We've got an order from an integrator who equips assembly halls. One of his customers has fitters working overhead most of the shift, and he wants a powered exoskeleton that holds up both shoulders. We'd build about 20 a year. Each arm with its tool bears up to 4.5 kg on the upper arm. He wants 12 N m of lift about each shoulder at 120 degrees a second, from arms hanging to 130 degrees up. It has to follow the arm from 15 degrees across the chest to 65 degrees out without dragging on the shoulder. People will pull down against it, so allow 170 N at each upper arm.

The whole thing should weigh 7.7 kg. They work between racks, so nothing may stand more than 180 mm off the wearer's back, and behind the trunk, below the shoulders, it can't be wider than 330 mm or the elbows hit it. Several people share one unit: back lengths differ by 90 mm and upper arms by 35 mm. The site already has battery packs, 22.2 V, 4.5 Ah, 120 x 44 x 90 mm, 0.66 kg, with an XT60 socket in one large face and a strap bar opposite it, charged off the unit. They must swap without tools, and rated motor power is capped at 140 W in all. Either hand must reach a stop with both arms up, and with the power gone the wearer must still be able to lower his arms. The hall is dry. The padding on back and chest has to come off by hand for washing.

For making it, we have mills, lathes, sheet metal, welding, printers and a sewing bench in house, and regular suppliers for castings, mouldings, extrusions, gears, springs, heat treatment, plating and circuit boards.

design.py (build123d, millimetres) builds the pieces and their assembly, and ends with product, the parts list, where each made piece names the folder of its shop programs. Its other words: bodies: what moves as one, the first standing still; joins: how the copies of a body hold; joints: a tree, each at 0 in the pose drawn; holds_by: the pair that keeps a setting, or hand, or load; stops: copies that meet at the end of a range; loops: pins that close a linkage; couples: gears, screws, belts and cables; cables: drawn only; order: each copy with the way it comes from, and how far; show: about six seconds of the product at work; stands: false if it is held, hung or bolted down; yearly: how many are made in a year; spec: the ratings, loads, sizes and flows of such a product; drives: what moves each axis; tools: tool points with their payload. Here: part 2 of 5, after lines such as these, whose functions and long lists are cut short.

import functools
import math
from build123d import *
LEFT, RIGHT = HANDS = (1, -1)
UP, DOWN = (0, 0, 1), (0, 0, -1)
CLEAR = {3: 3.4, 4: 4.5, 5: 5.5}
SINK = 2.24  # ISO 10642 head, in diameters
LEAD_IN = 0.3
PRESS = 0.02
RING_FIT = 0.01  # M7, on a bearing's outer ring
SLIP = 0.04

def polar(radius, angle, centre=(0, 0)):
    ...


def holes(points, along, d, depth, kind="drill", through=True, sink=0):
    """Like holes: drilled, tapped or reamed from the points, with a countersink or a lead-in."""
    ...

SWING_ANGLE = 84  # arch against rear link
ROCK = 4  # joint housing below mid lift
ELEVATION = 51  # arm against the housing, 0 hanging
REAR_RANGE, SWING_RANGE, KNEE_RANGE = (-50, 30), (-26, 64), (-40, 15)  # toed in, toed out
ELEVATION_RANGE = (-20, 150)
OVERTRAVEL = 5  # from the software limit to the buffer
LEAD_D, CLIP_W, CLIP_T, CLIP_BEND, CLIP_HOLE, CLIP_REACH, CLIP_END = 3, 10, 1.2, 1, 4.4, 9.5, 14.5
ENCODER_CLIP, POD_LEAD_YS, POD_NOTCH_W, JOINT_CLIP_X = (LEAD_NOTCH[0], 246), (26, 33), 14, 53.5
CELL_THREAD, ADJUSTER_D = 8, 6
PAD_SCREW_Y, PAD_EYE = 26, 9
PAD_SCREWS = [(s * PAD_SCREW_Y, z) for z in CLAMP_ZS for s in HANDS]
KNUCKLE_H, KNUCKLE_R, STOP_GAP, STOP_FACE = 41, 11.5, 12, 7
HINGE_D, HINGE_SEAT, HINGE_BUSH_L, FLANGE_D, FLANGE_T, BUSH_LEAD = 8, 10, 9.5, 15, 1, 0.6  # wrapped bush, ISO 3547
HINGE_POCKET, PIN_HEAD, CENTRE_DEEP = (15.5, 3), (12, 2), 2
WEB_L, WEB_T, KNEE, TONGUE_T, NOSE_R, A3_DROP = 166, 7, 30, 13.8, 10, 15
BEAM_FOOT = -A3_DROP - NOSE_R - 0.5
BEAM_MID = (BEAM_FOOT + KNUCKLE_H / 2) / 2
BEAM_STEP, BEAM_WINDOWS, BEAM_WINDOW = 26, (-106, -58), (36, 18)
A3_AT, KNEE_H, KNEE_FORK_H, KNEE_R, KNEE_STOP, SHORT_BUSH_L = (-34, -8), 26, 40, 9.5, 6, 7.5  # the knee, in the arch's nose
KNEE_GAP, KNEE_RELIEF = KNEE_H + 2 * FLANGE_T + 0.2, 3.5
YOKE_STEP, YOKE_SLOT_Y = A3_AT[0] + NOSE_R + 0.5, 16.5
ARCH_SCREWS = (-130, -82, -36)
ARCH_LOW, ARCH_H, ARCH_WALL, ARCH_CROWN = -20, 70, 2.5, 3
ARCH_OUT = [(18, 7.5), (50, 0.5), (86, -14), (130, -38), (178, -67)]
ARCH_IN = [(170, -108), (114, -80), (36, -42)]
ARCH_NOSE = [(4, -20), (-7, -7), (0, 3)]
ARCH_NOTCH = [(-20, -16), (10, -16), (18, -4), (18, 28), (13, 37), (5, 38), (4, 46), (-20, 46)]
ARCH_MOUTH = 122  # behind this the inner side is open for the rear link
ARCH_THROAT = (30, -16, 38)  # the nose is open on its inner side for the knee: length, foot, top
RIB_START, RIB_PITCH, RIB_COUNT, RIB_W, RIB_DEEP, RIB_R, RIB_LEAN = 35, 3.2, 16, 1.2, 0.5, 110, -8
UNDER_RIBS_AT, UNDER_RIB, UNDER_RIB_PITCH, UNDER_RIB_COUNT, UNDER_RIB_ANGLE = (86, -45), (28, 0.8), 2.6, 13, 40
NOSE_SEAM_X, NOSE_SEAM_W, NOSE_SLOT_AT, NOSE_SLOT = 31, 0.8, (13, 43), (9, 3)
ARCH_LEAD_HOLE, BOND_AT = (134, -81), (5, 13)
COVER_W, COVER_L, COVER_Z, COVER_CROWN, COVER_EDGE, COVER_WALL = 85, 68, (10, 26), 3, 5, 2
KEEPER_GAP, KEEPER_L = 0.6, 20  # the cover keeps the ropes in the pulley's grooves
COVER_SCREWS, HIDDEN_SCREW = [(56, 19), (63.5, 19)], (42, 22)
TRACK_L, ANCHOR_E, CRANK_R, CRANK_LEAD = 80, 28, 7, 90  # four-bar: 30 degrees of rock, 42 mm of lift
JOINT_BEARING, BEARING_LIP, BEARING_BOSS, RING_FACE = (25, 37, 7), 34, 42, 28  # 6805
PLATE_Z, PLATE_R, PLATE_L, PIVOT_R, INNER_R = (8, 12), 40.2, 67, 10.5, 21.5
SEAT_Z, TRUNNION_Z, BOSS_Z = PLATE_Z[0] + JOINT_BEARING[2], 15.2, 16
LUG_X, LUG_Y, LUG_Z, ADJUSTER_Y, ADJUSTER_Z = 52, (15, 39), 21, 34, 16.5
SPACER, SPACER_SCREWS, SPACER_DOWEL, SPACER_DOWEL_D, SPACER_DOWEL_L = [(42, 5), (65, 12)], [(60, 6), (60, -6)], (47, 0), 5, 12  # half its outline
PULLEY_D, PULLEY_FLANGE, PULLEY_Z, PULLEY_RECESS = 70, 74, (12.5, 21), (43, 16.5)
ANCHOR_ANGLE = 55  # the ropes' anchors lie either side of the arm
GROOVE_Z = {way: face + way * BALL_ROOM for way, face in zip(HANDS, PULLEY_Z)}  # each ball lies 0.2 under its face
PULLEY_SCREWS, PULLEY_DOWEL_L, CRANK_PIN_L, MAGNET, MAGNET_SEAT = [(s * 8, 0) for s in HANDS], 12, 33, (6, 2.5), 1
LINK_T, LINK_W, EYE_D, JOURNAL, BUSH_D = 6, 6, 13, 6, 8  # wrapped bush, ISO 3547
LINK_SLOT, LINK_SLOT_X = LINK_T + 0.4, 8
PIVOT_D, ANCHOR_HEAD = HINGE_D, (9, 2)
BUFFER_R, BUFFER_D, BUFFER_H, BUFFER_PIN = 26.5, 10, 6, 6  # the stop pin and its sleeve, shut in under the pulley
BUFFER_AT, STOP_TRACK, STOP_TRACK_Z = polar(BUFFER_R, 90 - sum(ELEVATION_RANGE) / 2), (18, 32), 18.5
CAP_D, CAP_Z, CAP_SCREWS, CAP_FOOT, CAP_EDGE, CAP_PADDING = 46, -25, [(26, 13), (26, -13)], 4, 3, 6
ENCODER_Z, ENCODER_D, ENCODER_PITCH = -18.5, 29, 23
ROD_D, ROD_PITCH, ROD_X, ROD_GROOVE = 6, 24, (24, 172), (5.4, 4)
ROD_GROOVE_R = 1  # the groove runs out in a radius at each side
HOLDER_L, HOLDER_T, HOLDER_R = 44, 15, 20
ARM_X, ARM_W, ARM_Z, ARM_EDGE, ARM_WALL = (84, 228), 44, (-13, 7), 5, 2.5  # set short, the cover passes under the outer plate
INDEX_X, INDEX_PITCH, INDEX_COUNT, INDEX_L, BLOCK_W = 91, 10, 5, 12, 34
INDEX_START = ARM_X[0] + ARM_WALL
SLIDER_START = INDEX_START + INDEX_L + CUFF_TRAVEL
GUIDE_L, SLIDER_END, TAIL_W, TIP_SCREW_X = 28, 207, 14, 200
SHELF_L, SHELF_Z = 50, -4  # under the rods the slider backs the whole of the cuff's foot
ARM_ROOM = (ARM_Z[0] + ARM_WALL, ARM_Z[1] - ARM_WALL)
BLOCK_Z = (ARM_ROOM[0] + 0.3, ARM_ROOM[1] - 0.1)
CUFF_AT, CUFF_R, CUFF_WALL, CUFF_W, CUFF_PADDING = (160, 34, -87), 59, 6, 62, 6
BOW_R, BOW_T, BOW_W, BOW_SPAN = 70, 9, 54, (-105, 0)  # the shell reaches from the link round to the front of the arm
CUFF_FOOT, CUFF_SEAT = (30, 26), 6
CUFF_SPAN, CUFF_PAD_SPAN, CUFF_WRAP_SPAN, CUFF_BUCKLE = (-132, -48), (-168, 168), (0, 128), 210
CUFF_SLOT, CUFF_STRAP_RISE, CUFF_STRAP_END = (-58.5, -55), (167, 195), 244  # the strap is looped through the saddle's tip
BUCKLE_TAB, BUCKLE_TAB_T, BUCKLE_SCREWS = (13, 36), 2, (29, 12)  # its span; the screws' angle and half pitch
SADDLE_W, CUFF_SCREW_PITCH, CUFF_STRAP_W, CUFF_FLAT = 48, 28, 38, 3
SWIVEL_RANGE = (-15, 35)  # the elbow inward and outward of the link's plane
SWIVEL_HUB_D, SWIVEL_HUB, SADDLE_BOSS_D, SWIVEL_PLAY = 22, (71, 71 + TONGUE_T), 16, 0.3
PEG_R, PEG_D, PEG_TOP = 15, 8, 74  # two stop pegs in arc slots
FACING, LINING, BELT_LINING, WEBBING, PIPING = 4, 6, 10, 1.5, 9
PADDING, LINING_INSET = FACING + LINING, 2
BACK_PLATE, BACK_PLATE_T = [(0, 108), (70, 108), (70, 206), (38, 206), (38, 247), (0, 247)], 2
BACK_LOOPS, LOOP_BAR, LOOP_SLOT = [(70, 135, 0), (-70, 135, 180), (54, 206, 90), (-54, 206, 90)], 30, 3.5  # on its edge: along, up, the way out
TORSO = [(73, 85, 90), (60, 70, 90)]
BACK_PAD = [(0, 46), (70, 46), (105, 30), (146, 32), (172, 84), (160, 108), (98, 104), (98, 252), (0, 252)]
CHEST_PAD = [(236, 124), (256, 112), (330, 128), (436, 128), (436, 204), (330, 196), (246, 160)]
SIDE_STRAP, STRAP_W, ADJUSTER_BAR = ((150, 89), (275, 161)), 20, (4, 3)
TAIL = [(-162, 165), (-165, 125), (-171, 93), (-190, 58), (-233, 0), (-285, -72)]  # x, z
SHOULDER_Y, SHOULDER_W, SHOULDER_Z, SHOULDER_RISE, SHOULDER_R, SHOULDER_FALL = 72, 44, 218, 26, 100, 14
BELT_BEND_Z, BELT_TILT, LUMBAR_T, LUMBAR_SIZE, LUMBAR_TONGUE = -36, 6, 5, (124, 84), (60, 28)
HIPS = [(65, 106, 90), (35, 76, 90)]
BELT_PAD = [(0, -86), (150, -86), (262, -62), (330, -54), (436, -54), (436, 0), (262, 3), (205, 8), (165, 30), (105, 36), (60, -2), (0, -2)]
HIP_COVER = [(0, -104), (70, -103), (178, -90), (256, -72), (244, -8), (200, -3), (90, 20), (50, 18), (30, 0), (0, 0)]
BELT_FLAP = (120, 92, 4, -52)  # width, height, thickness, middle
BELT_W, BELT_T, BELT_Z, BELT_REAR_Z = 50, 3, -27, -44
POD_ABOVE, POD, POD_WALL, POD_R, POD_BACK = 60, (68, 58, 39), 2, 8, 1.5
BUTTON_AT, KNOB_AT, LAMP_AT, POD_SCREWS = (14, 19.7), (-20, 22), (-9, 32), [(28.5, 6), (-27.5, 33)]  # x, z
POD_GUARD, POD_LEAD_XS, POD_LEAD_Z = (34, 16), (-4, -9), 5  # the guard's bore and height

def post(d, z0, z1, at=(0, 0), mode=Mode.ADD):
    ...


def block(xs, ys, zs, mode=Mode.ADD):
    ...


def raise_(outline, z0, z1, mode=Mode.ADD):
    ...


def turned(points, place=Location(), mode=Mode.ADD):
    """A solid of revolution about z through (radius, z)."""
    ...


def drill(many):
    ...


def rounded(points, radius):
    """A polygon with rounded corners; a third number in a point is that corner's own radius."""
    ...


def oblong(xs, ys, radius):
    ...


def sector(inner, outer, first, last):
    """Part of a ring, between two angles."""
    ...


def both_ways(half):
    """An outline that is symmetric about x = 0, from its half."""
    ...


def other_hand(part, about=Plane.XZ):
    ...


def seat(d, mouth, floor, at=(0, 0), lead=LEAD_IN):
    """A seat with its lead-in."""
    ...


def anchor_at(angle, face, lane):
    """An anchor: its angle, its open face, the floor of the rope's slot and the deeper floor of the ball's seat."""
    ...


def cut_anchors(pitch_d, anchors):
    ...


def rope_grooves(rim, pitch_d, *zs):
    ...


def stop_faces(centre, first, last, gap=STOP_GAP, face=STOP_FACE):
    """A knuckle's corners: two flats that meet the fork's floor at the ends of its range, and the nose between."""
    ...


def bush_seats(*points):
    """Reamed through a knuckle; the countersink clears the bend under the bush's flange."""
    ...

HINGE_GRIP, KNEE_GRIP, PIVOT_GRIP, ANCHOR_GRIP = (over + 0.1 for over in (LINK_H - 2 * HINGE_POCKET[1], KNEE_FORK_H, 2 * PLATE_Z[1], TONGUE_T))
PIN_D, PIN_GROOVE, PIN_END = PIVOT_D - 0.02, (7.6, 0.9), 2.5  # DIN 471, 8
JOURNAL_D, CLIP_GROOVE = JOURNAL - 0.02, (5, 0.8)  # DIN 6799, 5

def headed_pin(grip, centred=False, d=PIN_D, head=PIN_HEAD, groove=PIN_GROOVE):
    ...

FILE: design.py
def make_hinge_pin():
    return headed_pin(HINGE_GRIP, centred=True)


def make_knee_pin():
    return headed_pin(KNEE_GRIP, centred=True)


def make_pivot_pin():
    return headed_pin(PIVOT_GRIP)


def make_anchor_stud():
    return headed_pin(ANCHOR_GRIP, d=JOURNAL_D, head=ANCHOR_HEAD, groove=CLIP_GROOVE)


def knee_frame(hand):
    """The yoke's frame in the beam's, which has its origin on A2, x along the web and z up."""
    return Pos(-WEB_L, 0, 0) * Rot(0, 0, -hand * KNEE)


def nose_frame(hand):
    """The arch's frame in the yoke's, which has its origin on the knee, x backward and z up."""
    return Pos(A3_AT[0], hand * A3_AT[1], -A3_DROP) * Rot(hand * 90, 0, 0)


BEAM_HOLES = holes([(x, 0, KNUCKLE_H / 2) for x in ARCH_SCREWS], DOWN, 3, 8, "tap", False) + bush_seats((0, 0)) + holes([(-WEB_L, 0, BEAM_MID + KNEE_FORK_H / 2)], DOWN, HINGE_D, KNEE_FORK_H, "ream")
BEAM_FOOT_HOLES = holes([(ARCH_SCREWS[-1], 0, BEAM_FOOT)], UP, 3, 8, "tap", False)


def beam_outline():
    link = 180 - SWING_ANGLE
    back, nose, front = stop_faces((0, 0), link - SWING_RANGE[1], link - SWING_RANGE[0])
    fork = [(28 - WEB_L, WEB_T / 2, 12), (14 - WEB_L, KNEE_R, 10), (-WEB_L - KNEE_R, KNEE_R, KNEE_R - 0.5)]
    under = [(x, -y, r) for x, y, r in reversed(fork)] + [(-22, -WEB_T / 2, 12), (-5, -KNUCKLE_R, 10), (back[0] - 2, -KNUCKLE_R, 10)]
    return rounded([back, nose, front, (-15, WEB_T / 2, 7), *fork, *under], 0)


def beam_windows():
    with BuildSketch(Plane.XZ) as windows:
        with Locations(*[(x, BEAM_MID) for x in BEAM_WINDOWS]):
            RectangleRounded(*BEAM_WINDOW, 7)
    return windows.sketch


def knee_mouth():
    """The gap between the fork's ears, from the side; its corners are relieved."""
    floor = KNEE_R - WEB_L
    with BuildSketch(Plane.XZ) as mouth:
        with Locations((floor + KNEE_RELIEF, BEAM_MID)):
            RectangleRounded(3 * KNEE_R, KNEE_GAP, KNEE_RELIEF, align=(Align.MAX, Align.CENTER))
        with Locations((floor, BEAM_MID)):
            Rectangle(KNEE_R, 2 * KNEE_GAP, align=(Align.MIN, Align.CENTER), mode=Mode.SUBTRACT)
        with Locations(*[(floor, BEAM_MID + s * (KNEE_GAP / 2 - KNEE_RELIEF)) for s in HANDS]):
            Circle(KNEE_RELIEF)
    return mouth.sketch


def knee_step():
    """Room over and under the fork for the pin's head and circlip."""
    return oblong((-WEB_L - 2 * KNEE_R, KNEE_R - WEB_L - 1), (-2 * KNEE_R, 2 * KNEE_R), 8)


@functools.cache
def make_left_arch_beam():
    with BuildPart() as beam:
        raise_(beam_outline(), BEAM_FOOT, KNUCKLE_H / 2)
        block((-BEAM_STEP, BEAM_STEP), (-BEAM_STEP, BEAM_STEP), (BEAM_FOOT, -KNUCKLE_H / 2), Mode.SUBTRACT)
        raise_(knee_step(), BEAM_MID + KNEE_FORK_H / 2, KNUCKLE_H / 2, Mode.SUBTRACT)
        raise_(knee_step(), BEAM_FOOT, BEAM_MID - KNEE_FORK_H / 2, Mode.SUBTRACT)
        extrude(beam_windows(), amount=WEB_T, both=True, mode=Mode.SUBTRACT)
        extrude(knee_mouth(), amount=KNEE_R, both=True, mode=Mode.SUBTRACT)
        drill(BEAM_HOLES + BEAM_FOOT_HOLES)
        seat(HINGE_SEAT, -KNUCKLE_H / 2, 0, lead=BUSH_LEAD)
    return beam.part


def make_right_arch_beam():
    return other_hand(make_left_arch_beam())


KNEE_Z = (BEAM_MID - KNEE_H / 2, BEAM_MID + KNEE_H / 2)
KNEE_HOLES = holes([(0, 0, KNEE_Z[1])], DOWN, HINGE_SEAT, KNEE_H, "ream", sink=HINGE_SEAT + 2 * BUSH_LEAD)
NOSE_HOLES = (
    holes([(0, 0, TONGUE_T / 2)], DOWN, HINGE_SEAT, TONGUE_T, "ream", sink=HINGE_SEAT + 2 * BUSH_LEAD)
    + holes([(0, ANCHOR_E, TONGUE_T / 2)], DOWN, JOURNAL, TONGUE_T, "ream")
    + holes([(*BOND_AT, TONGUE_T / 2)], DOWN, 3, 7, "tap", False)
)


def yoke_outline():
    outer, nose, inner = stop_faces((0, 0), KNEE - KNEE_RANGE[1], KNEE - KNEE_RANGE[0], KNEE_R, KNEE_STOP)
    tip, near, far = A3_AT[0] - NOSE_R, A3_AT[1] + TONGUE_T / 2, A3_AT[1] - TONGUE_T / 2
    return rounded([outer, nose, inner, (YOKE_STEP + 3, near, 7), (tip, near, 0.5), (tip, far, 0.5), (YOKE_STEP + 1, far, 1), (-16, -6, 7), (-3, -KNEE_R, 8), (6, -KNEE_R, 8)], 0)


def nose_outline():
    """The yoke's tongue from the side, in the arch's frame."""
    low, high = BEAM_FOOT + A3_DROP, KNUCKLE_H / 2 + A3_DROP
    return rounded([(-NOSE_R, low), (WEB_L, low, 0), (WEB_L, high, 0), (-NOSE_R, high)], NOSE_R)


def yoke_step():
    return oblong((YOKE_STEP, 22), (-26, 22), 8)


def yoke_slot():
    """The tracking link's rear eye lies here, on a pin that is held at both ends."""
    with BuildSketch() as slot:
        with Locations((A3_AT[0] - 3, A3_AT[1])):
            SlotCenterToCenter(2 * NOSE_R, LINK_SLOT)
    return slot.sketch


@functools.cache
def make_left_yoke():
    with BuildPart() as tongue:
        raise_(nose_outline(), -WEB_L, WEB_L)
        drill(NOSE_HOLES)
        seat(HINGE_SEAT, -TONGUE_T / 2, 0, lead=BUSH_LEAD)
    with BuildPart() as yoke:
        raise_(yoke_outline(), BEAM_FOOT - 1, KNUCKLE_H / 2 + 1)
        add(tongue.part.moved(nose_frame(LEFT)), mode=Mode.INTERSECT)
        raise_(yoke_step(), KNEE_Z[1], KNUCKLE_H / 2, Mode.SUBTRACT)
        raise_(yoke_step(), BEAM_FOOT, KNEE_Z[0], Mode.SUBTRACT)
        raise_(yoke_slot(), YOKE_SLOT_Y - A3_DROP, KNUCKLE_H / 2, Mode.SUBTRACT)
        drill(KNEE_HOLES)
        seat(HINGE_SEAT, KNEE_Z[0], 0, lead=BUSH_LEAD)
    return yoke.part


def make_right_yoke():
    return other_hand(make_left_yoke())


def arch_slice(y, swell, inset):
    """The arch's plan at height y: its outer face swollen by the crown, all of it set in by inset."""
    past = 2 * bool(inset)  # the room runs out at the rear
    out = [(x - 0.4 * inset * (k > 0), z + swell - inset) for k, (x, z) in enumerate(ARCH_OUT)]
    inner = [(x + 0.45 * inset, z + 0.9 * inset) for x, z in ARCH_IN]
    nose = [(x + inset * a, z + inset * b) for (x, z), (a, b) in zip(ARCH_NOSE, ((0.6, 0.8), (1, 0), (0.5, -0.9)))]
    out[-1], inner[0] = (polar(past, -KNEE, p) for p in (out[-1], inner[0]))
    with BuildSketch(Plane.XZ.offset(-y)) as plan:
        with BuildLine():
            Spline(*out)
            Line(out[-1], inner[0])
            ThreePointArc(*inner)
            Line(inner[-1], nose[0])
            ThreePointArc(*nose)
            Line(nose[-1], out[0])
        make_face()
    return plan.sketch.face()


def arch_body(inset=0.0, ends=0.0):
    low, high = ARCH_LOW + ends, ARCH_LOW + ARCH_H - ends
    slices = [arch_slice(low, 0, inset), arch_slice((low + high) / 2, ARCH_CROWN, inset), arch_slice(high, 0, inset)]
    with BuildPart() as body:
        loft(slices)
    return body.part


ARCH_SEAT = KNUCKLE_H / 2 + 4  # under the heads of the arch's screws


@functools.cache
def make_left_arch_cover():
    skin, room, under = arch_body(), arch_body(ARCH_WALL, ARCH_WALL), arch_body(RIB_DEEP, -0.5)
    to_arch = (knee_frame(LEFT) * nose_frame(LEFT)).inverse()
    low, high = ARCH_LOW - A3_DROP, ARCH_LOW + ARCH_H - A3_DROP
    with BuildPart() as ribs:
        with BuildSketch(Plane.XY.offset(-26)):
            centre = polar(RIB_R, 180 - RIB_LEAN, (RIB_START, ARCH_LOW + ARCH_H / 2))
            seam = math.dist(centre, (NOSE_SEAM_X, ARCH_LOW))
            for k in reversed(range(RIB_COUNT)):
                with Locations(centre):
                    Circle(RIB_R + k * RIB_PITCH + RIB_W)
                    Circle(RIB_R + k * RIB_PITCH, mode=Mode.SUBTRACT)
            with Locations((RIB_START + 20, ARCH_LOW + ARCH_H / 2)):
                Rectangle(90, ARCH_H - 3, mode=Mode.INTERSECT)
            add(sector(seam - NOSE_SEAM_W / 2, seam + NOSE_SEAM_W / 2, -30, 30).moved(Pos(*centre)))  # the nose's seam runs up the side
        extrude(amount=40)
    with BuildPart() as posts:  # they hold the beam's upper and lower edges
        for x in ARCH_SCREWS:
            post(10, KNUCKLE_H / 2, high - 1, (x, 0))
            post(8, low + 1, BEAM_FOOT - 0.3, (x, 0))
    with BuildPart() as wells:
        for x in ARCH_SCREWS:
            post(6.4, ARCH_SEAT, high + 1, (x, 0))
            post(CLEAR[3], KNUCKLE_H / 2 - 1, ARCH_SEAT, (x, 0))
        post(CLEAR[3], low, BEAM_FOOT, (ARCH_SCREWS[-1], 0))
        post(HINGE_POCKET[0], low - 1, high + 1)  # lets the swing's pin and circlip in
    with BuildPart() as cover:
        add(skin)
        add(room, mode=Mode.SUBTRACT)
        add(ribs.part - under, mode=Mode.SUBTRACT)
        with BuildSketch(Plane.XZ.offset(-ARCH_LOW)):  # fine ribs and the nose's seam on the underside
            with Locations(Pos(*UNDER_RIBS_AT) * Rot(0, 0, UNDER_RIB_ANGLE)):
                with GridLocations(0, UNDER_RIB_PITCH, 1, UNDER_RIB_COUNT):
                    SlotOverall(*UNDER_RIB)
            with Locations((NOSE_SEAM_X, 0)):
                Rectangle(NOSE_SEAM_W, 2 * ARCH_H)
        extrude(amount=-RIB_DEEP, mode=Mode.SUBTRACT)
        raise_(rounded(ARCH_NOTCH, 3), -17, 20, Mode.SUBTRACT)
        with BuildSketch():
            with Locations(NOSE_SLOT_AT):
                SlotOverall(*NOSE_SLOT)
        extrude(amount=20, mode=Mode.SUBTRACT)
        raise_(oblong((-20, ARCH_THROAT[0]), ARCH_THROAT[1:], 3), -45, -12, Mode.SUBTRACT)
        mouth = rounded([(ARCH_MOUTH, -76), (ARCH_MOUTH - 10, -96), (ARCH_MOUTH + 50, -126), (ARCH_MOUTH + 60, -106)], 0)
        extrude(mouth.moved(Plane.XZ.offset(-ARCH_LOW - ARCH_WALL).location), amount=ARCH_H - 2 * ARCH_WALL, dir=(0, 1, 0), mode=Mode.SUBTRACT)
        add(posts.part.moved(to_arch))
        add(wells.part.moved(to_arch), mode=Mode.SUBTRACT)
        drill(holes([(ARCH_LEAD_HOLE[0], ARCH_LOW, ARCH_LEAD_HOLE[1])], (0, 1, 0), 9, ARCH_WALL))
    return cover.part


def make_right_arch_cover():
    return other_hand(make_left_arch_cover())


# ---------------------------------------------------------------- shoulder joint


def cover_body(inset):
    """Half the cover's section, run straight back and swung round the front."""
    half, (low, top) = COVER_W / 2 - inset, COVER_Z
    with BuildSketch(Plane.YZ) as section:
        with BuildLine():
            TangentArc((0, top - inset), (half, top - inset - COVER_CROWN * (2 * half / COVER_W) ** 2), tangent=(1, 0))
            Polyline((half, top - inset - COVER_CROWN * (2 * half / COVER_W) ** 2), (half, low - inset), (0, low - inset), (0, top - inset))
        make_face()
        fillet(section.vertices().group_by(Axis.X)[-1].sort_by(Axis.Y)[-1], COVER_EDGE - inset)
    face = section.sketch.face()
    with BuildPart() as body:
        revolve(face, Axis.Z, 180)
        extrude([face, face.rotate(Axis.Z, 180)], amount=COVER_L + inset, dir=(1, 0, 0))
    return body.part


COVER_SEAT = COVER_Z[1] - 0.9  # spot faces under the two bright heads


@functools.cache
def make_left_joint_cover():
    skin, room, roof = cover_body(0), cover_body(COVER_WALL), COVER_Z[1] - COVER_WALL
    hidden, keep = (HIDDEN_SCREW[0], -HIDDEN_SCREW[1]), PULLEY_FLANGE + 2 * KEEPER_GAP
    with BuildPart() as keeper:
        with BuildSketch(Plane.XY.offset(PLATE_Z[1])):
            for wide, mode in ((COVER_W - COVER_WALL, Mode.ADD), (keep, Mode.SUBTRACT)):
                Circle(wide / 2, mode=mode)
                Rectangle(KEEPER_L, wide, align=(Align.MIN, Align.CENTER), mode=mode)
            with Locations((KEEPER_L, 0)):
                Rectangle(COVER_W, COVER_W, align=(Align.MIN, Align.CENTER), mode=Mode.SUBTRACT)
        extrude(amount=COVER_Z[1] - PLATE_Z[1])
        add(cover_body(COVER_WALL / 4), mode=Mode.INTERSECT)
    with BuildPart() as cover:
        add(skin)
        add(room, mode=Mode.SUBTRACT)
        add(keeper.part)
        raise_(oblong((LUG_X, PLATE_L), (LUG_Y[0], LUG_Y[0] + 8), 3), LUG_Z, roof)
        post(8, PLATE_Z[1], roof, hidden)
        drill(holes([(*hidden, PLATE_Z[1])], UP, 4, 7, through=False))  # for an M3 insert
        for at in COVER_SCREWS:
            post(CLEAR[3], LUG_Z, COVER_Z[1], at, Mode.SUBTRACT)
            post(7.4, COVER_SEAT, COVER_Z[1], at, Mode.SUBTRACT)
    return cover.part


def make_right_joint_cover():
    return other_hand(make_left_joint_cover())


PLATE_T = PLATE_Z[1] - PLATE_Z[0]
BUFFER_PLACES = [(BUFFER_AT[0], s * BUFFER_AT[1]) for s in HANDS]  # the plate serves both sides; the upper place is used
OUTER_HOLES = (
    holes([(x, s * y, LUG_Z) for x, y in COVER_SCREWS for s in HANDS], DOWN, 3, 9, "tap", False)
    + holes([(HIDDEN_SCREW[0], s * HIDDEN_SCREW[1], PLATE_Z[1]) for s in HANDS], DOWN, CLEAR[3], PLATE_T)
    + holes([(*p, PLATE_Z[1]) for p in SPACER_SCREWS], DOWN, CLEAR[4], PLATE_T)
)
OUTER_PIN_HOLES = (
    holes([(*SPACER_DOWEL, PLATE_Z[0])], UP, SPACER_DOWEL_D + SLIP, PLATE_T, "ream")
    + holes([(*p, PLATE_Z[0]) for p in BUFFER_PLACES], UP, BUFFER_PIN - PRESS, PLATE_T, "ream")
    + holes([(TRACK_L, 0, PLATE_Z[0])], UP, PIVOT_D, PLATE_T, "ream")
)
ADJUSTER_HOLES = holes([(PLATE_L, s * ADJUSTER_Y, ADJUSTER_Z) for s in HANDS], (-1, 0, 0), ADJUSTER_D, PLATE_L - LUG_X, "tap")


def make_outer_plate():
    with BuildPart() as plate:
        with BuildSketch(Plane.XY.offset(PLATE_Z[0])) as outline:
            Circle(PLATE_R)
            Rectangle(PLATE_L, 2 * PLATE_R, align=(Align.MIN, Align.CENTER))
            SlotCenterPoint((PLATE_L, 0), (TRACK_L, 0), 2 * PIVOT_R)
            fillet([v for v in outline.vertices() if abs(v.X - PLATE_L) < 1e-3 and abs(v.Y) < LUG_Y[0]], 4)
        extrude(amount=PLATE_T)
        post(BEARING_BOSS, PLATE_Z[1], BOSS_Z)
        for way in HANDS:  # the sheaths end here
            raise_(oblong((LUG_X, PLATE_L), sorted(way * y for y in LUG_Y), 1), PLATE_Z[1], LUG_Z)
        post(BEARING_LIP, 0, BOSS_Z, mode=Mode.SUBTRACT)
        seat(JOINT_BEARING[1] - RING_FIT, PLATE_Z[0], SEAT_Z)
        drill(OUTER_HOLES + OUTER_PIN_HOLES + ADJUSTER_HOLES)
    return plate.part


SPACER_HOLES = (
    holes([(*p, PLATE_Z[0]) for p in SPACER_SCREWS], DOWN, 4, 13, "tap", False)
    + holes([(*SPACER_DOWEL, PLATE_Z[0])], DOWN, SPACER_DOWEL_D - PRESS, SPACER_DOWEL_L - PLATE_T, "ream", False)
    + holes([(TRACK_L, 0, -PLATE_Z[0])], DOWN, PIVOT_D, PLATE_T, "ream")
)
INNER_HOLES = holes([(*p, -PLATE_Z[1]) for p in CAP_SCREWS], UP, 3, PLATE_T, "tap") + holes([(JOINT_CLIP_X, 0, -PLATE_Z[1])], UP, 3, 6, "tap", False)


def inner_outline():
    side = 90 - math.degrees(math.asin((INNER_R - PIVOT_R) / TRACK_L))
    with BuildSketch() as outline:
        with BuildLine():
            front = CenterArc((0, 0), INNER_R, side, 360 - 2 * side)
            rear = CenterArc((TRACK_L, 0), PIVOT_R, -side, 2 * side)
            Line(front @ 1, rear @ 0)
            Line(rear @ 1, front @ 0)
        make_face()
    return outline.sketch


def make_inner_plate():
    with BuildPart() as plate:
        raise_(inner_outline(), -PLATE_Z[1], -PLATE_Z[0])
        raise_(rounded([(x, -y) for x, y in SPACER] + SPACER[::-1], 3), -PLATE_Z[0], PLATE_Z[0])
        post(BEARING_BOSS, -PLATE_Z[1], -BOSS_Z)
        post(BEARING_LIP, 0, -BOSS_Z, mode=Mode.SUBTRACT)
        seat(JOINT_BEARING[1] - RING_FIT, -PLATE_Z[0], -SEAT_Z)
        drill(SPACER_HOLES + INNER_HOLES)
    return plate.part


# The crank pin and a dowel opposite it take the pulley's torque into the rod holder.
CRANK_PIN_AT, PULLEY_DOWEL_AT = DRIVE_PINS = [polar(s * CRANK_R, CRANK_LEAD) for s in HANDS]
PULLEY_HOLES = holes([(*p, PULLEY_Z[1]) for p in DRIVE_PINS], DOWN, JOURNAL, PULLEY_Z[1] - TRUNNION_Z, "ream") + holes(
    [(*p, PULLEY_Z[1]) for p in PULLEY_SCREWS], DOWN, CLEAR[4], PULLEY_Z[1] - TRUNNION_Z, sink=4 * SINK
)
PULLEY_ANCHORS = [anchor_at(way * ANCHOR_ANGLE, face, GROOVE_Z[way]) for way, face in zip(HANDS, PULLEY_Z)]


def stop_track():
    """The blind arc in the pulley's inner face; its ends meet the buffer."""
    half, (inner, outer) = (ELEVATION_RANGE[1] - ELEVATION_RANGE[0]) / 2 + OVERTRAVEL, STOP_TRACK
    with BuildSketch() as track:
        add(sector(inner, outer, 150 - half, 210 + half))
        for way, align in zip(HANDS, (Align.MIN, Align.MAX)):
            with Locations(Rot(0, 0, 180 + way * half) * Pos(0, way * BUFFER_D / 2)):
                Rectangle(2 * outer, outer, align=(Align.MIN, align), mode=Mode.SUBTRACT)
        fillet(track.vertices(), 3.2)
    return track.sketch


def make_joint_pulley():
    rim, hub, (recess, web) = PULLEY_FLANGE / 2, RING_FACE / 2, PULLEY_RECESS
    inside = [(0, TRUNNION_Z), (hub, TRUNNION_Z), (hub, web), (recess / 2, web), (recess / 2, PULLEY_Z[0])]
    with BuildPart() as pulley:
        turned([*inside, (rim, PULLEY_Z[0]), *rope_grooves(rim, PULLEY_D, *GROOVE_Z.values()), (rim, PULLEY_Z[1]), (0, PULLEY_Z[1])])
        cut_anchors(PULLEY_D, PULLEY_ANCHORS)
        raise_(stop_track(), PULLEY_Z[0], STOP_TRACK_Z, Mode.SUBTRACT)
        drill(PULLEY_HOLES)
    return pulley.part


def make_crank_pin():
    return make_dowel(JOURNAL_D, CRANK_PIN_L)


# The tracking link lies midway between the plates, so that it does not tilt A3 or load one bearing more than the other.
CRANK_AT = polar(CRANK_R, 270 - ELEVATION + CRANK_LEAD)
ANCHOR_AT = polar(ANCHOR_E, 90 - ROCK, (TRACK_L, 0))
COUPLER_L = math.dist(CRANK_AT, ANCHOR_AT)
COUPLER_ANGLE = math.degrees(math.atan2(ANCHOR_AT[1] - CRANK_AT[1], ANCHOR_AT[0] - CRANK_AT[0]))
EYE_HOLES = holes([(x, 0, LINK_T) for x in (0, COUPLER_L)], DOWN, BUSH_D, LINK_T, "ream")


def coupler_outline():
    with BuildSketch() as outline:
        Rectangle(COUPLER_L, LINK_W, align=(Align.MIN, Align.CENTER))
        with Locations((0, 0), (COUPLER_L, 0)):
            Circle(EYE_D / 2)
        fillet([v for v in outline.vertices() if abs(abs(v.Y) - LINK_W / 2) < 1e-3], 3)
    return outline.sketch


def make_tracking_link():
    with BuildPart() as link:
        raise_(coupler_outline(), 0, LINK_T)
        drill(EYE_HOLES)
    return link.part


def make_encoder_cap():
    top, floor, (x, y) = -PLATE_Z[1], ENCODER_Z - 1, CAP_SCREWS[0]
    with BuildPart() as cap:
        post(CAP_D, top, CAP_Z)
        fillet(cap.edges().sort_by(Axis.Z)[0], CAP_EDGE)
        raise_(oblong((0, x + 5), (-y - 5, y + 5), 5), top - CAP_FOOT, top)
        raise_(oblong((0, x + 5), (-4.5, 4.5), 1), floor - 1.5, top)  # tunnel for the lead
        post(BEARING_BOSS + 0.4, top, floor, mode=Mode.SUBTRACT)
        block((0, CAP_D), (-2.5, 2.5), (top, floor), Mode.SUBTRACT)
        drill(holes([(*p, top) for p in CAP_SCREWS], DOWN, CLEAR[3], CAP_FOOT) + holes([(0, s * ENCODER_PITCH / 2, floor) for s in HANDS], DOWN, 1.7, floor - CAP_Z))
    return cap.part


def cap_pad_outline():
    with BuildSketch() as outline:
        Circle(CAP_D / 2 - 1)
    return outline.sketch


def make_cap_pad():
    """The joint leans on the wearer's shoulder here"""
    with BuildPart() as pad:
        raise_(cap_pad_outline(), 0, CAP_PADDING)
    return pad.part


# ---------------------------------------------------------------- arm link and cuff

ROD_SCREW_X = 34
ROD_NECK = [ROD_SCREW_X - ROD_X[0] + s * ROD_GROOVE[1] / 2 for s in HANDS]  # the set screw's tip lies in this groove
HOLDER_HOLES = holes([(HOLDER_L, s * ROD_PITCH / 2, 0) for s in HANDS], (-1, 0, 0), ROD_D + PRESS, HOLDER_L - ROD_X[0], "ream", False) + [
    hole for s in HANDS for hole in holes([(ROD_SCREW_X, s * HOLDER_R, 0)], (0, -s, 0), 4, HOLDER_R - ROD_PITCH / 2 - 2, "tap")
]
CRANK_HOLES = holes([(*CRANK_PIN_AT, TRUNNION_Z)], DOWN, JOURNAL_D - PRESS, 2 * TRUNNION_Z, "ream") + holes([(*PULLEY_DOWEL_AT, TRUNNION_Z)], DOWN, JOURNAL - PRESS, 2 * TRUNNION_Z, "ream")
TRUNNION_HOLES = {s: holes([(*p, s * TRUNNION_Z) for p in PULLEY_SCREWS], (0, 0, -s), 4, 8, "tap", False) for s in HANDS}


def holder_slot():
    """The gap between the crank's cheeks, seen along the arm."""
    with BuildSketch(Plane.YZ.offset(LINK_SLOT_X)) as slot:
        SlotCenterToCenter(3 * HOLDER_R, LINK_SLOT)
    return slot.sketch


def make_rod_holder():
    """Hub, both journals and the forked crank in one piece; its two ends are alike, so it serves either side.

    The hub is round and lies within the inner plate's rim, so nothing on it shears past that plate.
    """
    with BuildPart() as holder:
        with BuildSketch() as outline:
            Circle(HOLDER_R)
            add(rounded([(0, -HOLDER_R, 0), (HOLDER_L, -HOLDER_R), (HOLDER_L, HOLDER_R), (0, HOLDER_R, 0)], 3))
        extrude(amount=HOLDER_T / 2, both=True)
        post(RING_FACE, -PLATE_Z[0], PLATE_Z[0])  # spaces the bearings' inner rings
        post(JOINT_BEARING[0], -TRUNNION_Z, TRUNNION_Z)
        chamfer([holder.edges().sort_by(Axis.Z)[k] for k in (0, -1)], LEAD_IN)
        extrude(holder_slot(), amount=-HOLDER_L, mode=Mode.SUBTRACT)
        for s in HANDS:
            post(MAGNET[0] + 0.1, s * TRUNNION_Z, s * (TRUNNION_Z - MAGNET_SEAT), mode=Mode.SUBTRACT)
            drill(TRUNNION_HOLES[s])
        drill(HOLDER_HOLES + CRANK_HOLES)
    return holder.part


def make_arm_rod():
    with BuildPart() as rod:
        post(ROD_D, 0, ROD_X[1] - ROD_X[0])
        chamfer(rod.edges().filter_by(GeomType.CIRCLE), 0.5)
        with BuildSketch(Plane.XZ):
            with Locations((ROD_GROOVE[0] / 2 + ROD_GROOVE_R, sum(ROD_NECK) / 2)):
                SlotCenterToCenter(ROD_GROOVE[1], 2 * ROD_GROOVE_R, rotation=90)
        revolve(axis=Axis.Z, mode=Mode.SUBTRACT)
    return rod.part


INDEX_HOLES = holes([(INDEX_X, 0, BLOCK_Z[0])], UP, 4, BLOCK_Z[1] - BLOCK_Z[0], "tap")
INDEX_CROSS_HOLES = holes([(INDEX_START, s * ROD_PITCH / 2, 0) for s in HANDS], (1, 0, 0), ROD_D + SLIP, INDEX_L, "ream") + holes(
    [(INDEX_START + INDEX_L / 2, s * ROD_PITCH / 2, BLOCK_Z[0]) for s in HANDS], UP, 4, -BLOCK_Z[0] - 1.7, "tap"
)


def make_index_block():
    """Takes the index screw, and ties the two rods together against the cuff's twist."""
    with BuildPart() as piece:
        raise_(oblong((INDEX_START, INDEX_START + INDEX_L), (-BLOCK_W / 2, BLOCK_W / 2), 1), *BLOCK_Z)
        drill(INDEX_HOLES + INDEX_CROSS_HOLES)
    return piece.part


CUFF_SCREW_XS = [CUFF_AT[0] + s * CUFF_SCREW_PITCH / 2 for s in HANDS]
SLIDER_HOLES = holes([(x, 0, ARM_ROOM[1]) for x in (*CUFF_SCREW_XS, TIP_SCREW_X)], DOWN, 4, ARM_ROOM[1] - ARM_ROOM[0], "tap")
SLIDER_GUIDES = holes([(SLIDER_START, s * ROD_PITCH / 2, 0) for s in HANDS], (1, 0, 0), ROD_D + 0.1, GUIDE_L + 2, "ream")


def slider_outline(long):
    """Full width for so long, and then the tail."""
    half = [(0, 0), (BLOCK_W / 2, SLIDER_START, 1), (BLOCK_W / 2, SLIDER_START + long, 1), (TAIL_W / 2, SLIDER_START + long, 3.5), (TAIL_W / 2, SLIDER_END, 6), (0, 0)]
    return rounded(both_ways(half), 0).moved(Rot(0, 0, -90))


def make_cuff_slider():
    with BuildPart() as slider:
        raise_(slider_outline(SHELF_L), ARM_ROOM[0], SHELF_Z)
        raise_(slider_outline(GUIDE_L), SHELF_Z, ARM_ROOM[1])
        drill(SLIDER_HOLES + SLIDER_GUIDES)
    return slider.part


def arm_outline(inset):
    with BuildSketch() as outline:
        with Locations((ARM_X[1] - ARM_W / 2, 0)):
            Circle(ARM_W / 2 - inset)
            Rectangle(ARM_X[1] - ARM_X[0] - ARM_W / 2 - inset, ARM_W - 2 * inset, align=(Align.MAX, Align.CENTER))
    return outline.sketch


def arm_body(high, inset):
    with BuildPart() as body:
        raise_(arm_outline(inset), 0, high - inset)
        fillet(body.edges().group_by(Axis.Z)[-1].sort_by(Axis.X)[1:], ARM_EDGE - inset)
    return body.part


def arm_half(high, screw_xs, lip):
    """One half of the arm cover; the inner half's lip lies in the outer half's rebate."""
    skin, room = arm_body(high, 0), arm_body(high, ARM_WALL)
    with BuildPart() as half:
        add(skin)
        if lip:
            raise_(arm_outline(ARM_WALL / 2 + 0.15), -1.5, 0)
            raise_(arm_outline(ARM_WALL), -1.5, 0, Mode.SUBTRACT)
        else:
            raise_(arm_outline(ARM_WALL / 2 - 0.1), 0, 1.8, Mode.SUBTRACT)
        add(room, mode=Mode.SUBTRACT)
        drill(holes([(ARM_X[0], s * ROD_PITCH / 2, 0) for s in HANDS], (1, 0, 0), ROD_D + 1, ARM_WALL + 1))  # the rods bend here under a pull-down
        drill(holes([(x, 0, high) for x in screw_xs], DOWN, 4.3, ARM_WALL, sink=5))
    return half.part


def make_arm_cover():
    return arm_half(ARM_Z[1], [INDEX_X + k * INDEX_PITCH for k in range(INDEX_COUNT)] + [TIP_SCREW_X], False)


def make_arm_cover_back():
    return arm_half(-ARM_Z[0], CUFF_SCREW_XS, True)


def band(radius, thick, wide, span, mode=Mode.ADD):
    section = Face(Wire.make_polygon([(radius, 0, -wide / 2), (radius + thick, 0, -wide / 2), (radius + thick, 0, wide / 2), (radius, 0, wide / 2)]))
    revolve(section.rotate(Axis.Z, span[0]), Axis.Z, span[1] - span[0], mode=mode)


def cuff_frame(hand):
    """The cuff's frame in the arm link's."""
    return Pos(CUFF_AT[0], hand * CUFF_AT[1], CUFF_AT[2]) * Plane((0, 0, 0), x_dir=UP, z_dir=(-hand, 0, 0)).location


def buckle_holes(middle, radius, d, depth):
    angle = middle + BUCKLE_SCREWS[0]
    return holes([(*polar(radius, angle), s * BUCKLE_SCREWS[1]) for s in HANDS], (*polar(-1, angle), 0), d, depth)


SWIVEL_FRAME = Plane((0, 0, 0), x_dir=UP, z_dir=(0, -1, 0)).location
SWIVEL_HEAD = SWIVEL_HUB[1] + FLANGE_T

SADDLE_HUB = (SWIVEL_HEAD - PIVOT_GRIP, SWIVEL_HUB[0] - FLANGE_T - SWIVEL_PLAY)
SWIVEL_SEAT = holes([(CUFF_AT[0], CUFF_AT[1] - SWIVEL_HUB[1], CUFF_AT[2])], (0, 1, 0), HINGE_SEAT - 2 * PRESS, TONGUE_T, "ream", sink=HINGE_SEAT + 2 * BUSH_LEAD)
SADDLE_SEAT = holes([(0, -SADDLE_HUB[1], 0)], (0, 1, 0), PIN_D - 2 * PRESS, SADDLE_HUB[1] - SADDLE_HUB[0], "ream")


@functools.cache
def make_left_cuff_shell():
    """The bow from which the cuff hangs; the assisting force runs along the swivel's axis, and does not turn it."""
    (wide, deep), back, along = CUFF_FOOT, ARM_Z[0], (CUFF_AT[0] - BOW_W / 2, CUFF_AT[0] + BOW_W / 2)
    short = math.degrees(SWIVEL_PLAY / PEG_R)
    with BuildPart() as bow:
        band(BOW_R, BOW_T, BOW_W, BOW_SPAN)
        fillet([e for e in bow.edges() if abs(e.length - BOW_T) < 1e-3], 8)
        fillet(bow.faces().sort_by(SortBy.AREA)[-1].edges(), 2)
    with BuildPart() as hub:
        post(SWIVEL_HUB_D, PEG_TOP + 2, SWIVEL_HUB[1])
        fillet(hub.edges().sort_by(Axis.Z)[-1], 1.5)
    with BuildPart() as recesses:
        with BuildSketch(Plane.XY.offset(CUFF_R)):
            for turn in (0, 180):
                SlotArc(Edge.make_circle(PEG_R, start_angle=turn + SWIVEL_RANGE[0] + short, end_angle=turn + SWIVEL_RANGE[1] - short), PEG_D + 2 * SWIVEL_PLAY)
        extrude(amount=PEG_TOP + 0.5 - CUFF_R, dir=UP)
        post(SADDLE_BOSS_D + 1, CUFF_R, SWIVEL_HUB[0])
        seat(HINGE_SEAT - 2 * BUSH_LEAD, *SWIVEL_HUB, lead=2 * BUSH_LEAD)
    with BuildPart() as shell:
        block((along[0] + 2, along[1] - 2), (-wide / 2, wide / 2), (back - deep, back))
        with Locations(cuff_frame(LEFT)):
            Cylinder(BOW_R + BOW_T / 2, 2 * BOW_W, mode=Mode.SUBTRACT)
        add(bow.part.moved(cuff_frame(LEFT)))
        block((0, 2 * CUFF_AT[0]), (-2 * BOW_R, wide / 2), (back - 2 * BOW_R, back), Mode.INTERSECT)
        add(hub.part.moved(cuff_frame(LEFT) * SWIVEL_FRAME))
        add(recesses.part.moved(cuff_frame(LEFT) * SWIVEL_FRAME), mode=Mode.SUBTRACT)
        drill(SWIVEL_SEAT)
        for x in CUFF_SCREW_XS:
            drill(holes([(x, 0, back)], DOWN, CLEAR[4], CUFF_SEAT) + holes([(x, 0, back - CUFF_SEAT)], DOWN, 8.5, deep - CUFF_SEAT))
    return shell.part


def make_right_cuff_shell():
    return other_hand(make_left_cuff_shell())


def make_cuff_saddle():
    """It lies on the front of the arm; the strap runs from its slot round the arm to its buckle, and carries the arm as a sling."""
    with BuildPart() as bosses:
        post(SADDLE_BOSS_D, SADDLE_HUB[0] + 1, SADDLE_HUB[1])
        for s in HANDS:
            post(PEG_D, SADDLE_HUB[0], PEG_TOP, (s * PEG_R, 0))
        chamfer(bosses.edges().group_by(Axis.Z)[-1], 0.5)
    with BuildPart() as saddle:
        band(CUFF_R, CUFF_WALL, SADDLE_W, CUFF_SPAN)
        fillet([e for e in saddle.edges() if abs(e.length - CUFF_WALL) < 1e-3], 4)
        add(bosses.part.moved(SWIVEL_FRAME))
        band(CUFF_R - 1, CUFF_WALL + 2, CUFF_STRAP_W + 1, CUFF_SLOT, Mode.SUBTRACT)
        drill(buckle_holes(CUFF_BUCKLE, CUFF_R + CUFF_WALL + 1, 4, CUFF_WALL + 2))  # for M3 inserts
        drill(SADDLE_SEAT + holes([(0, -SADDLE_HUB[0], 0)], (0, 1, 0), HINGE_POCKET[0], CUFF_WALL))  # the circlip lies sunk under the pad
    return saddle.part


POD_TOP, POD_FOOT = Plane((0, POD[1] / 2, 0), x_dir=(1, 0, 0), z_dir=(0, 1, 0)), Plane.XZ.offset(POD[1] / 2)
POT_TAB = 7.8  # 16 mm potentiometer, M7 bush


def pod_outline(inset=0):
    """The pod from below."""
    half = POD[0] / 2 - inset
    return rounded([(-half, 0.5 + inset, 0), (half, 0.5 + inset, 0), (half, POD[2] - inset), (-half, POD[2] - inset)], POD_R - inset)


def on_shoulder(inner, outer):
    """What lies between two heights over the shoulder pad's face, from the pod's side."""
    radius = SHOULDER_R + FACING
    return sector(radius + inner, radius + outer, 60, 120).moved(Pos(0, 0, -radius - WEBBING) * Plane.YZ.location)


def make_stop_pod():
    """The shoulder tab runs through its curved back; the button points up, inside a guard."""
    long, high, _ = POD
    with BuildPart() as bridge:
        extrude(on_shoulder(-POD_BACK, 0), amount=STRAP_W / 2 + 4, both=True)
        Box(long, high, high, mode=Mode.INTERSECT)
    with BuildPart() as pod:
        extrude(pod_outline().moved(POD_FOOT.location), amount=high, dir=(0, 1, 0))
        block((-long / 2, long / 2), (-high / 2, high / 2), (-10, 0.5))
        extrude(on_shoulder(-20, 0), amount=long, both=True, mode=Mode.SUBTRACT)
        add(bridge.part)
        extrude(on_shoulder(0, WEBBING + 0.5), amount=STRAP_W / 2 + 1, both=True, mode=Mode.SUBTRACT)
        extrude(pod_outline(POD_WALL).moved(POD_FOOT.location), amount=high - POD_WALL, dir=(0, 1, 0), mode=Mode.SUBTRACT)
        with BuildSketch(POD_FOOT):
            with Locations(*POD_SCREWS):
                Circle(4)
                Circle(1.7 / 2, mode=Mode.SUBTRACT)
        extrude(amount=-8)
        with BuildSketch(POD_FOOT.offset(-high)):
            with Locations(BUTTON_AT):
                Circle(POD_GUARD[0] / 2 + POD_WALL)
                Circle(POD_GUARD[0] / 2, mode=Mode.SUBTRACT)
                Rectangle(long, POD_GUARD[0] / 2, mode=Mode.SUBTRACT)  # for the fingers that twist it free
        extrude(amount=-POD_GUARD[1])
        with BuildSketch(POD_FOOT.offset(-high)):
            for at, d in ((BUTTON_AT, 16.2), (KNOB_AT, 7.3), (polar(POT_TAB, 180, KNOB_AT), 3), (LAMP_AT, 5.1)):
                with Locations(at):
                    Circle(d / 2)
        extrude(amount=POD_WALL, mode=Mode.SUBTRACT)
        drill(holes([(x, high / 2, POD_LEAD_Z) for x in POD_LEAD_XS], (0, -1, 0), LEAD_D + 0.5, POD_WALL))
    return pod.part


def make_pod_floor():
    with BuildPart() as floor:
        raise_(pod_outline(), 0, POD_WALL)
        drill(holes([(*at, POD_WALL) for at in POD_SCREWS], DOWN, 2.4, POD_WALL))
    return floor.part


def back_plate_outline():
    with BuildSketch() as outline:
        add(rounded(both_ways(BACK_PLATE), 6))
        with Locations(*PAD_SCREWS):
            Circle(CLEAR[4] / 2, mode=Mode.SUBTRACT)
        for *edge, way in BACK_LOOPS:
            with Locations(polar(-LOOP_BAR - LOOP_SLOT / 2, way, edge)):
                SlotOverall(STRAP_W + LOOP_SLOT + 1, LOOP_SLOT, rotation=way + 90, mode=Mode.SUBTRACT)
    return outline.sketch


def make_back_plate():
    """It spreads the arms' reaction over the back, and the vest hangs on it by four hook-and-loop straps."""
    with BuildPart() as plate:
        raise_(back_plate_outline(), 0, BACK_PLATE_T)
    return plate.part


# ---------------------------------------------------------------- harness: spacer fabric, lined with foam, cut flat, rolled and piped


def laid_on(way, thick, lift):
    """The way of a layer that lies lift further out."""
    return [(flat, radius + lift, angle) for flat, radius, angle in way], thick, lift


def roll_zones(layer):
    """Each roll of a layer: where it starts in the flat, its length, inner radius and angle."""
    zones, run = [], 0
    for flat, radius, angle in layer[0]:
        long = math.radians(angle) * (radius + layer[1] / 2)
        zones.append((run + flat, long, radius, angle))
        run += flat + long
    return zones


def rolled_frame(layer, a):
    """Where the flat's point (a, 0) on the outer face lies once rolled; the rolls are mirrored about a = 0."""
    frame, done, way = Location(), 0, math.copysign(1, a)
    for start, long, radius, angle in roll_zones(layer):
        if abs(a) > start:
            share, outer = min((abs(a) - start) / long, 1), radius + layer[1]
            frame *= Pos(way * (start - done), 0, outer) * Rot(0, -way * angle * share, 0) * Pos(0, 0, -outer)
            done = start + share * long
    return frame * Pos(way * (abs(a) - done), 0, 0)


def rolled_point(layer, a, b, z):
    return (rolled_frame(layer, a) * Pos(0, b, z)).position


def rolled_edge(layer, edge, z):
    count = max(int(edge.length / 4), 6)
    return Edge.make_spline([rolled_point(layer, p.X, p.Y, z) for p in (edge @ (k / count) for k in range(count + 1))], parameters=list(range(count + 1)))


def panel(outline, layer):
    """A flat outline rolled along a way, its edges square to the sheet."""
    box, thick = outline.bounding_box(), layer[1]
    first, last = box.min.X - 2, box.max.X + 2
    cuts = sorted({first, last, *(a for start, long, *_ in roll_zones(layer) for a in (start, start + long, -start, -start - long) if first < a < last)})
    edges = [Edge.make_line(*(rolled_point(layer, a, box.min.Y - 2, z) for z in (0, thick))) for a in (first, last)]
    for a, b in zip(cuts, cuts[1:]):
        for z in (0, thick):
            p, q, r = (rolled_point(layer, s, box.min.Y - 2, z) for s in (a, (a + b) / 2, b))
            edges.append(Edge.make_line(p, r) if ((p + r) / 2 - q).length < 1e-6 else Edge.make_three_point_arc(p, q, r))
    sheet = Solid.extrude(Face(Wire(edges)), (0, box.size.Y + 4, 0))
    knife = Shell([Face.make_surface_from_curves(rolled_edge(layer, e, -1), rolled_edge(layer, e, thick + 1)) for e in outline.face().outer_wire().edges()])
    with BuildPart() as piece:
        add(min(sheet.split(knife, Keep.ALL), key=lambda s: s.bounding_box().size.Y))
        for eye in outline.face().inner_wires():  # holes lie in the flat middle
            extrude(Face(eye), amount=thick, dir=UP, mode=Mode.SUBTRACT)
    return piece.part


def piping(outline, layer):
    """The cord that is sewn round a panel's edge."""
    rim = outline.face().outer_wire()
    count, rings = int(rim.length / 5), []
    points = [rim @ (min(max(k, 0.05), count - 0.05) / count) for k in range(count + 1)]  # its two ends butt
    outward = math.copysign(PIPING / 2 - 1, sum(p.cross(q).Z for p, q in zip(points, points[1:])))
    for k, point in enumerate(points):
        way = (points[k % count + 1] - points[(k - 1) % count]).normalized()
        p = point + way.cross(Vector(UP)) * outward
        rings.append(Wire.make_ellipse(PIPING / 2, FACING / 2, Plane(rolled_frame(layer, p.X) * Plane((0, p.Y, FACING / 2), x_dir=way.cross(Vector(UP)), z_dir=way).location)))
    with BuildPart() as cord:
        add(Solid.make_loft(rings))
    return cord.part


TORSO_FOAM, TORSO_PAD, TORSO_STRAP = laid_on(TORSO, LINING, 0), laid_on(TORSO, FACING, LINING), laid_on(TORSO, WEBBING, PADDING)
TORSO_DEEP = TORSO[0][1] + TORSO[1][0] + TORSO[1][1] + 2 * PADDING
OVER_SHOULDER = [(SHOULDER_RISE, SHOULDER_R, 90), (TORSO_DEEP - 2 * SHOULDER_R, SHOULDER_R, 90)]
SHOULDER_FOAM, SHOULDER_PAD = laid_on(OVER_SHOULDER, LINING, -LINING), laid_on(OVER_SHOULDER, FACING, 0)
HIP_FOAM, HIP_PAD = laid_on(HIPS, BELT_LINING, LINING - BELT_LINING), laid_on(HIPS, FACING, LINING)
HIP_STRAP = laid_on(HIPS, BELT_T, PADDING)
HIP_OUTER = laid_on([(HIPS[0][0] + BELT_T - LUMBAR_T, *HIPS[0][1:]), HIPS[1]], FACING, PADDING + LUMBAR_T)  # from the lumbar plate down on to the straps
CUFF_LINER = laid_on([(CUFF_FLAT, CUFF_R - CUFF_PADDING, CUFF_PAD_SPAN[1] - CUFF_PAD_SPAN[0])], CUFF_PADDING, 0)
CUFF_OUTER = laid_on([(CUFF_FLAT, CUFF_R + WEBBING, CUFF_WRAP_SPAN[1] - CUFF_WRAP_SPAN[0])], FACING, 0)


def front_of(layer):
    """How far along a layer the wearer's front centre lies."""
    (back, rear_r, _), (_, front_r, _) = layer[0]
    return sum(roll_zones(layer)[-1][:2]) + back + rear_r - front_r


def back_pad_outline():
    return rounded(both_ways(BACK_PAD), 16)


def with_eyes(outline):
    """The back plate's screws go in and come out through these holes."""
    with BuildSketch() as flat:
        add(outline)
        with Locations(*PAD_SCREWS):
            Circle(PAD_EYE / 2, mode=Mode.SUBTRACT)
    return flat.sketch


def back_pad_blank():
    return with_eyes(back_pad_outline())


def back_lining_blank():
    return with_eyes(lining_outline(back_pad_outline()))


def chest_pad_outline():
    return rounded(CHEST_PAD, 12)


SHOULDER_END = sum(roll_zones(SHOULDER_PAD)[-1][:2]) + SHOULDER_FALL


def shoulder_pad_outline():
    return oblong((0, SHOULDER_END), (-SHOULDER_W / 2, SHOULDER_W / 2), 14)


def belt_pad_outline():
    return rounded(both_ways(BELT_PAD), 24)


def hip_cover_outline():
    return rounded(both_ways([(a, b, 12 if a > 240 or b > -1 and a < 60 else 120) for a, b in HIP_COVER]), 0)


def lining_outline(pad):
    return offset(pad, -LINING_INSET)


def shoulder_lining_outline():
    """It stops short of the seam on the back."""
    return oblong((50, sum(roll_zones(SHOULDER_FOAM)[-1][:2]) + SHOULDER_FALL - LINING_INSET), (LINING_INSET - SHOULDER_W / 2, SHOULDER_W / 2 - LINING_INSET), 12)


def cuff_pad_outline():
    return oblong((0, roll_zones(CUFF_LINER)[0][1]), (-CUFF_W / 2, CUFF_W / 2), 12)


def cuff_wrap_outline():
    return oblong((0, roll_zones(CUFF_OUTER)[0][1]), (6 - CUFF_W / 2, CUFF_W / 2 - 6), 10)


def belt_flap_outline():
    wide, high, *_ = BELT_FLAP
    return oblong((-wide / 2, wide / 2), (-high / 2, high / 2), 10)


def make_back_pad():
    return panel(back_pad_blank(), TORSO_PAD)


@functools.cache
def make_left_chest_pad():
    return panel(chest_pad_outline(), TORSO_PAD)


def make_right_chest_pad():
    return other_hand(make_left_chest_pad(), Plane.YZ)


def make_shoulder_pad():
    return panel(shoulder_pad_outline(), SHOULDER_PAD)


def make_belt_pad():
    return panel(belt_pad_outline(), HIP_PAD)


def make_back_lining():
    return panel(back_lining_blank(), TORSO_FOAM)


def make_shoulder_lining():
    return panel(shoulder_lining_outline(), SHOULDER_FOAM)


def make_belt_lining():
    return panel(lining_outline(belt_pad_outline()), HIP_FOAM)


def make_hip_cover():
    return panel(hip_cover_outline(), HIP_OUTER)


def make_cuff_pad():
    return panel(cuff_pad_outline(), CUFF_LINER)


def make_cuff_wrap():
    return panel(cuff_wrap_outline(), CUFF_OUTER)


def make_belt_flap():
    with BuildPart() as flap:
        raise_(belt_flap_outline(), 0, BELT_FLAP[2])
    return flap.part


# ---------------------------------------------------------------- bought: webbing and buckles


def adjuster_frame(hand):
    a, b = SIDE_STRAP[1]
    return rolled_frame(TORSO_STRAP, hand * (a - 8)) * Pos(0, b - 5, 0) * Rot(0, 0, hand * 30)


def make_side_strap():
    (a0, b0), (a1, b1) = SIDE_STRAP
    across = math.degrees(math.atan2(b1 - b0, a1 - a0)) + 90
    lying = panel(rounded([polar(s * STRAP_W / 2, across, end) for s, end in ((-1, (a0, b0)), (-1, (a1, b1)), (1, (a1, b1)), (1, (a0, b0)))], 0), TORSO_STRAP)
    wide, thick = ADJUSTER_BAR
    with BuildPart() as strap:
        add(lying)
        with Locations(adjuster_frame(LEFT) * Pos(0, 0, -thick - WEBBING)):  # threaded over the adjuster's middle bar
            Box(wide + 2 * WEBBING, STRAP_W - 1, thick + 1.5 * WEBBING, align=(Align.CENTER, Align.CENTER, Align.MIN))
        with Locations(adjuster_frame(LEFT) * Pos(0, 0, -thick / 2)):
            Box(wide, STRAP_W, thick, mode=Mode.SUBTRACT)
    return strap.part


def make_strap_tail():
    """The free end of a side strap; it turns over at the adjuster and hangs plumb."""
    with BuildPart() as tail:
        with BuildSketch():
            with BuildLine():
                middle = Spline(*TAIL, mode=Mode.PRIVATE)
                sides = [Spline(*[middle @ (k / 10) + (middle % (k / 10)).cross(Vector(UP)) * s * STRAP_W / 2 * min(0.3 + 0.25 * k, 1) for k in range(11)]) for s in HANDS]
                for end in (0, 1):
                    Line(sides[0] @ end, sides[1] @ end)
            make_face()
        extrude(amount=WEBBING / 2, both=True)
    return tail.part


TAIL_GAP = 0.1


def buckle_sizes(strap):
    """Half the length, the width and the thickness of a side-release buckle, and its bars' section."""
    return 12 + 0.6 * strap, strap + 8, 6 + 0.12 * strap, 3
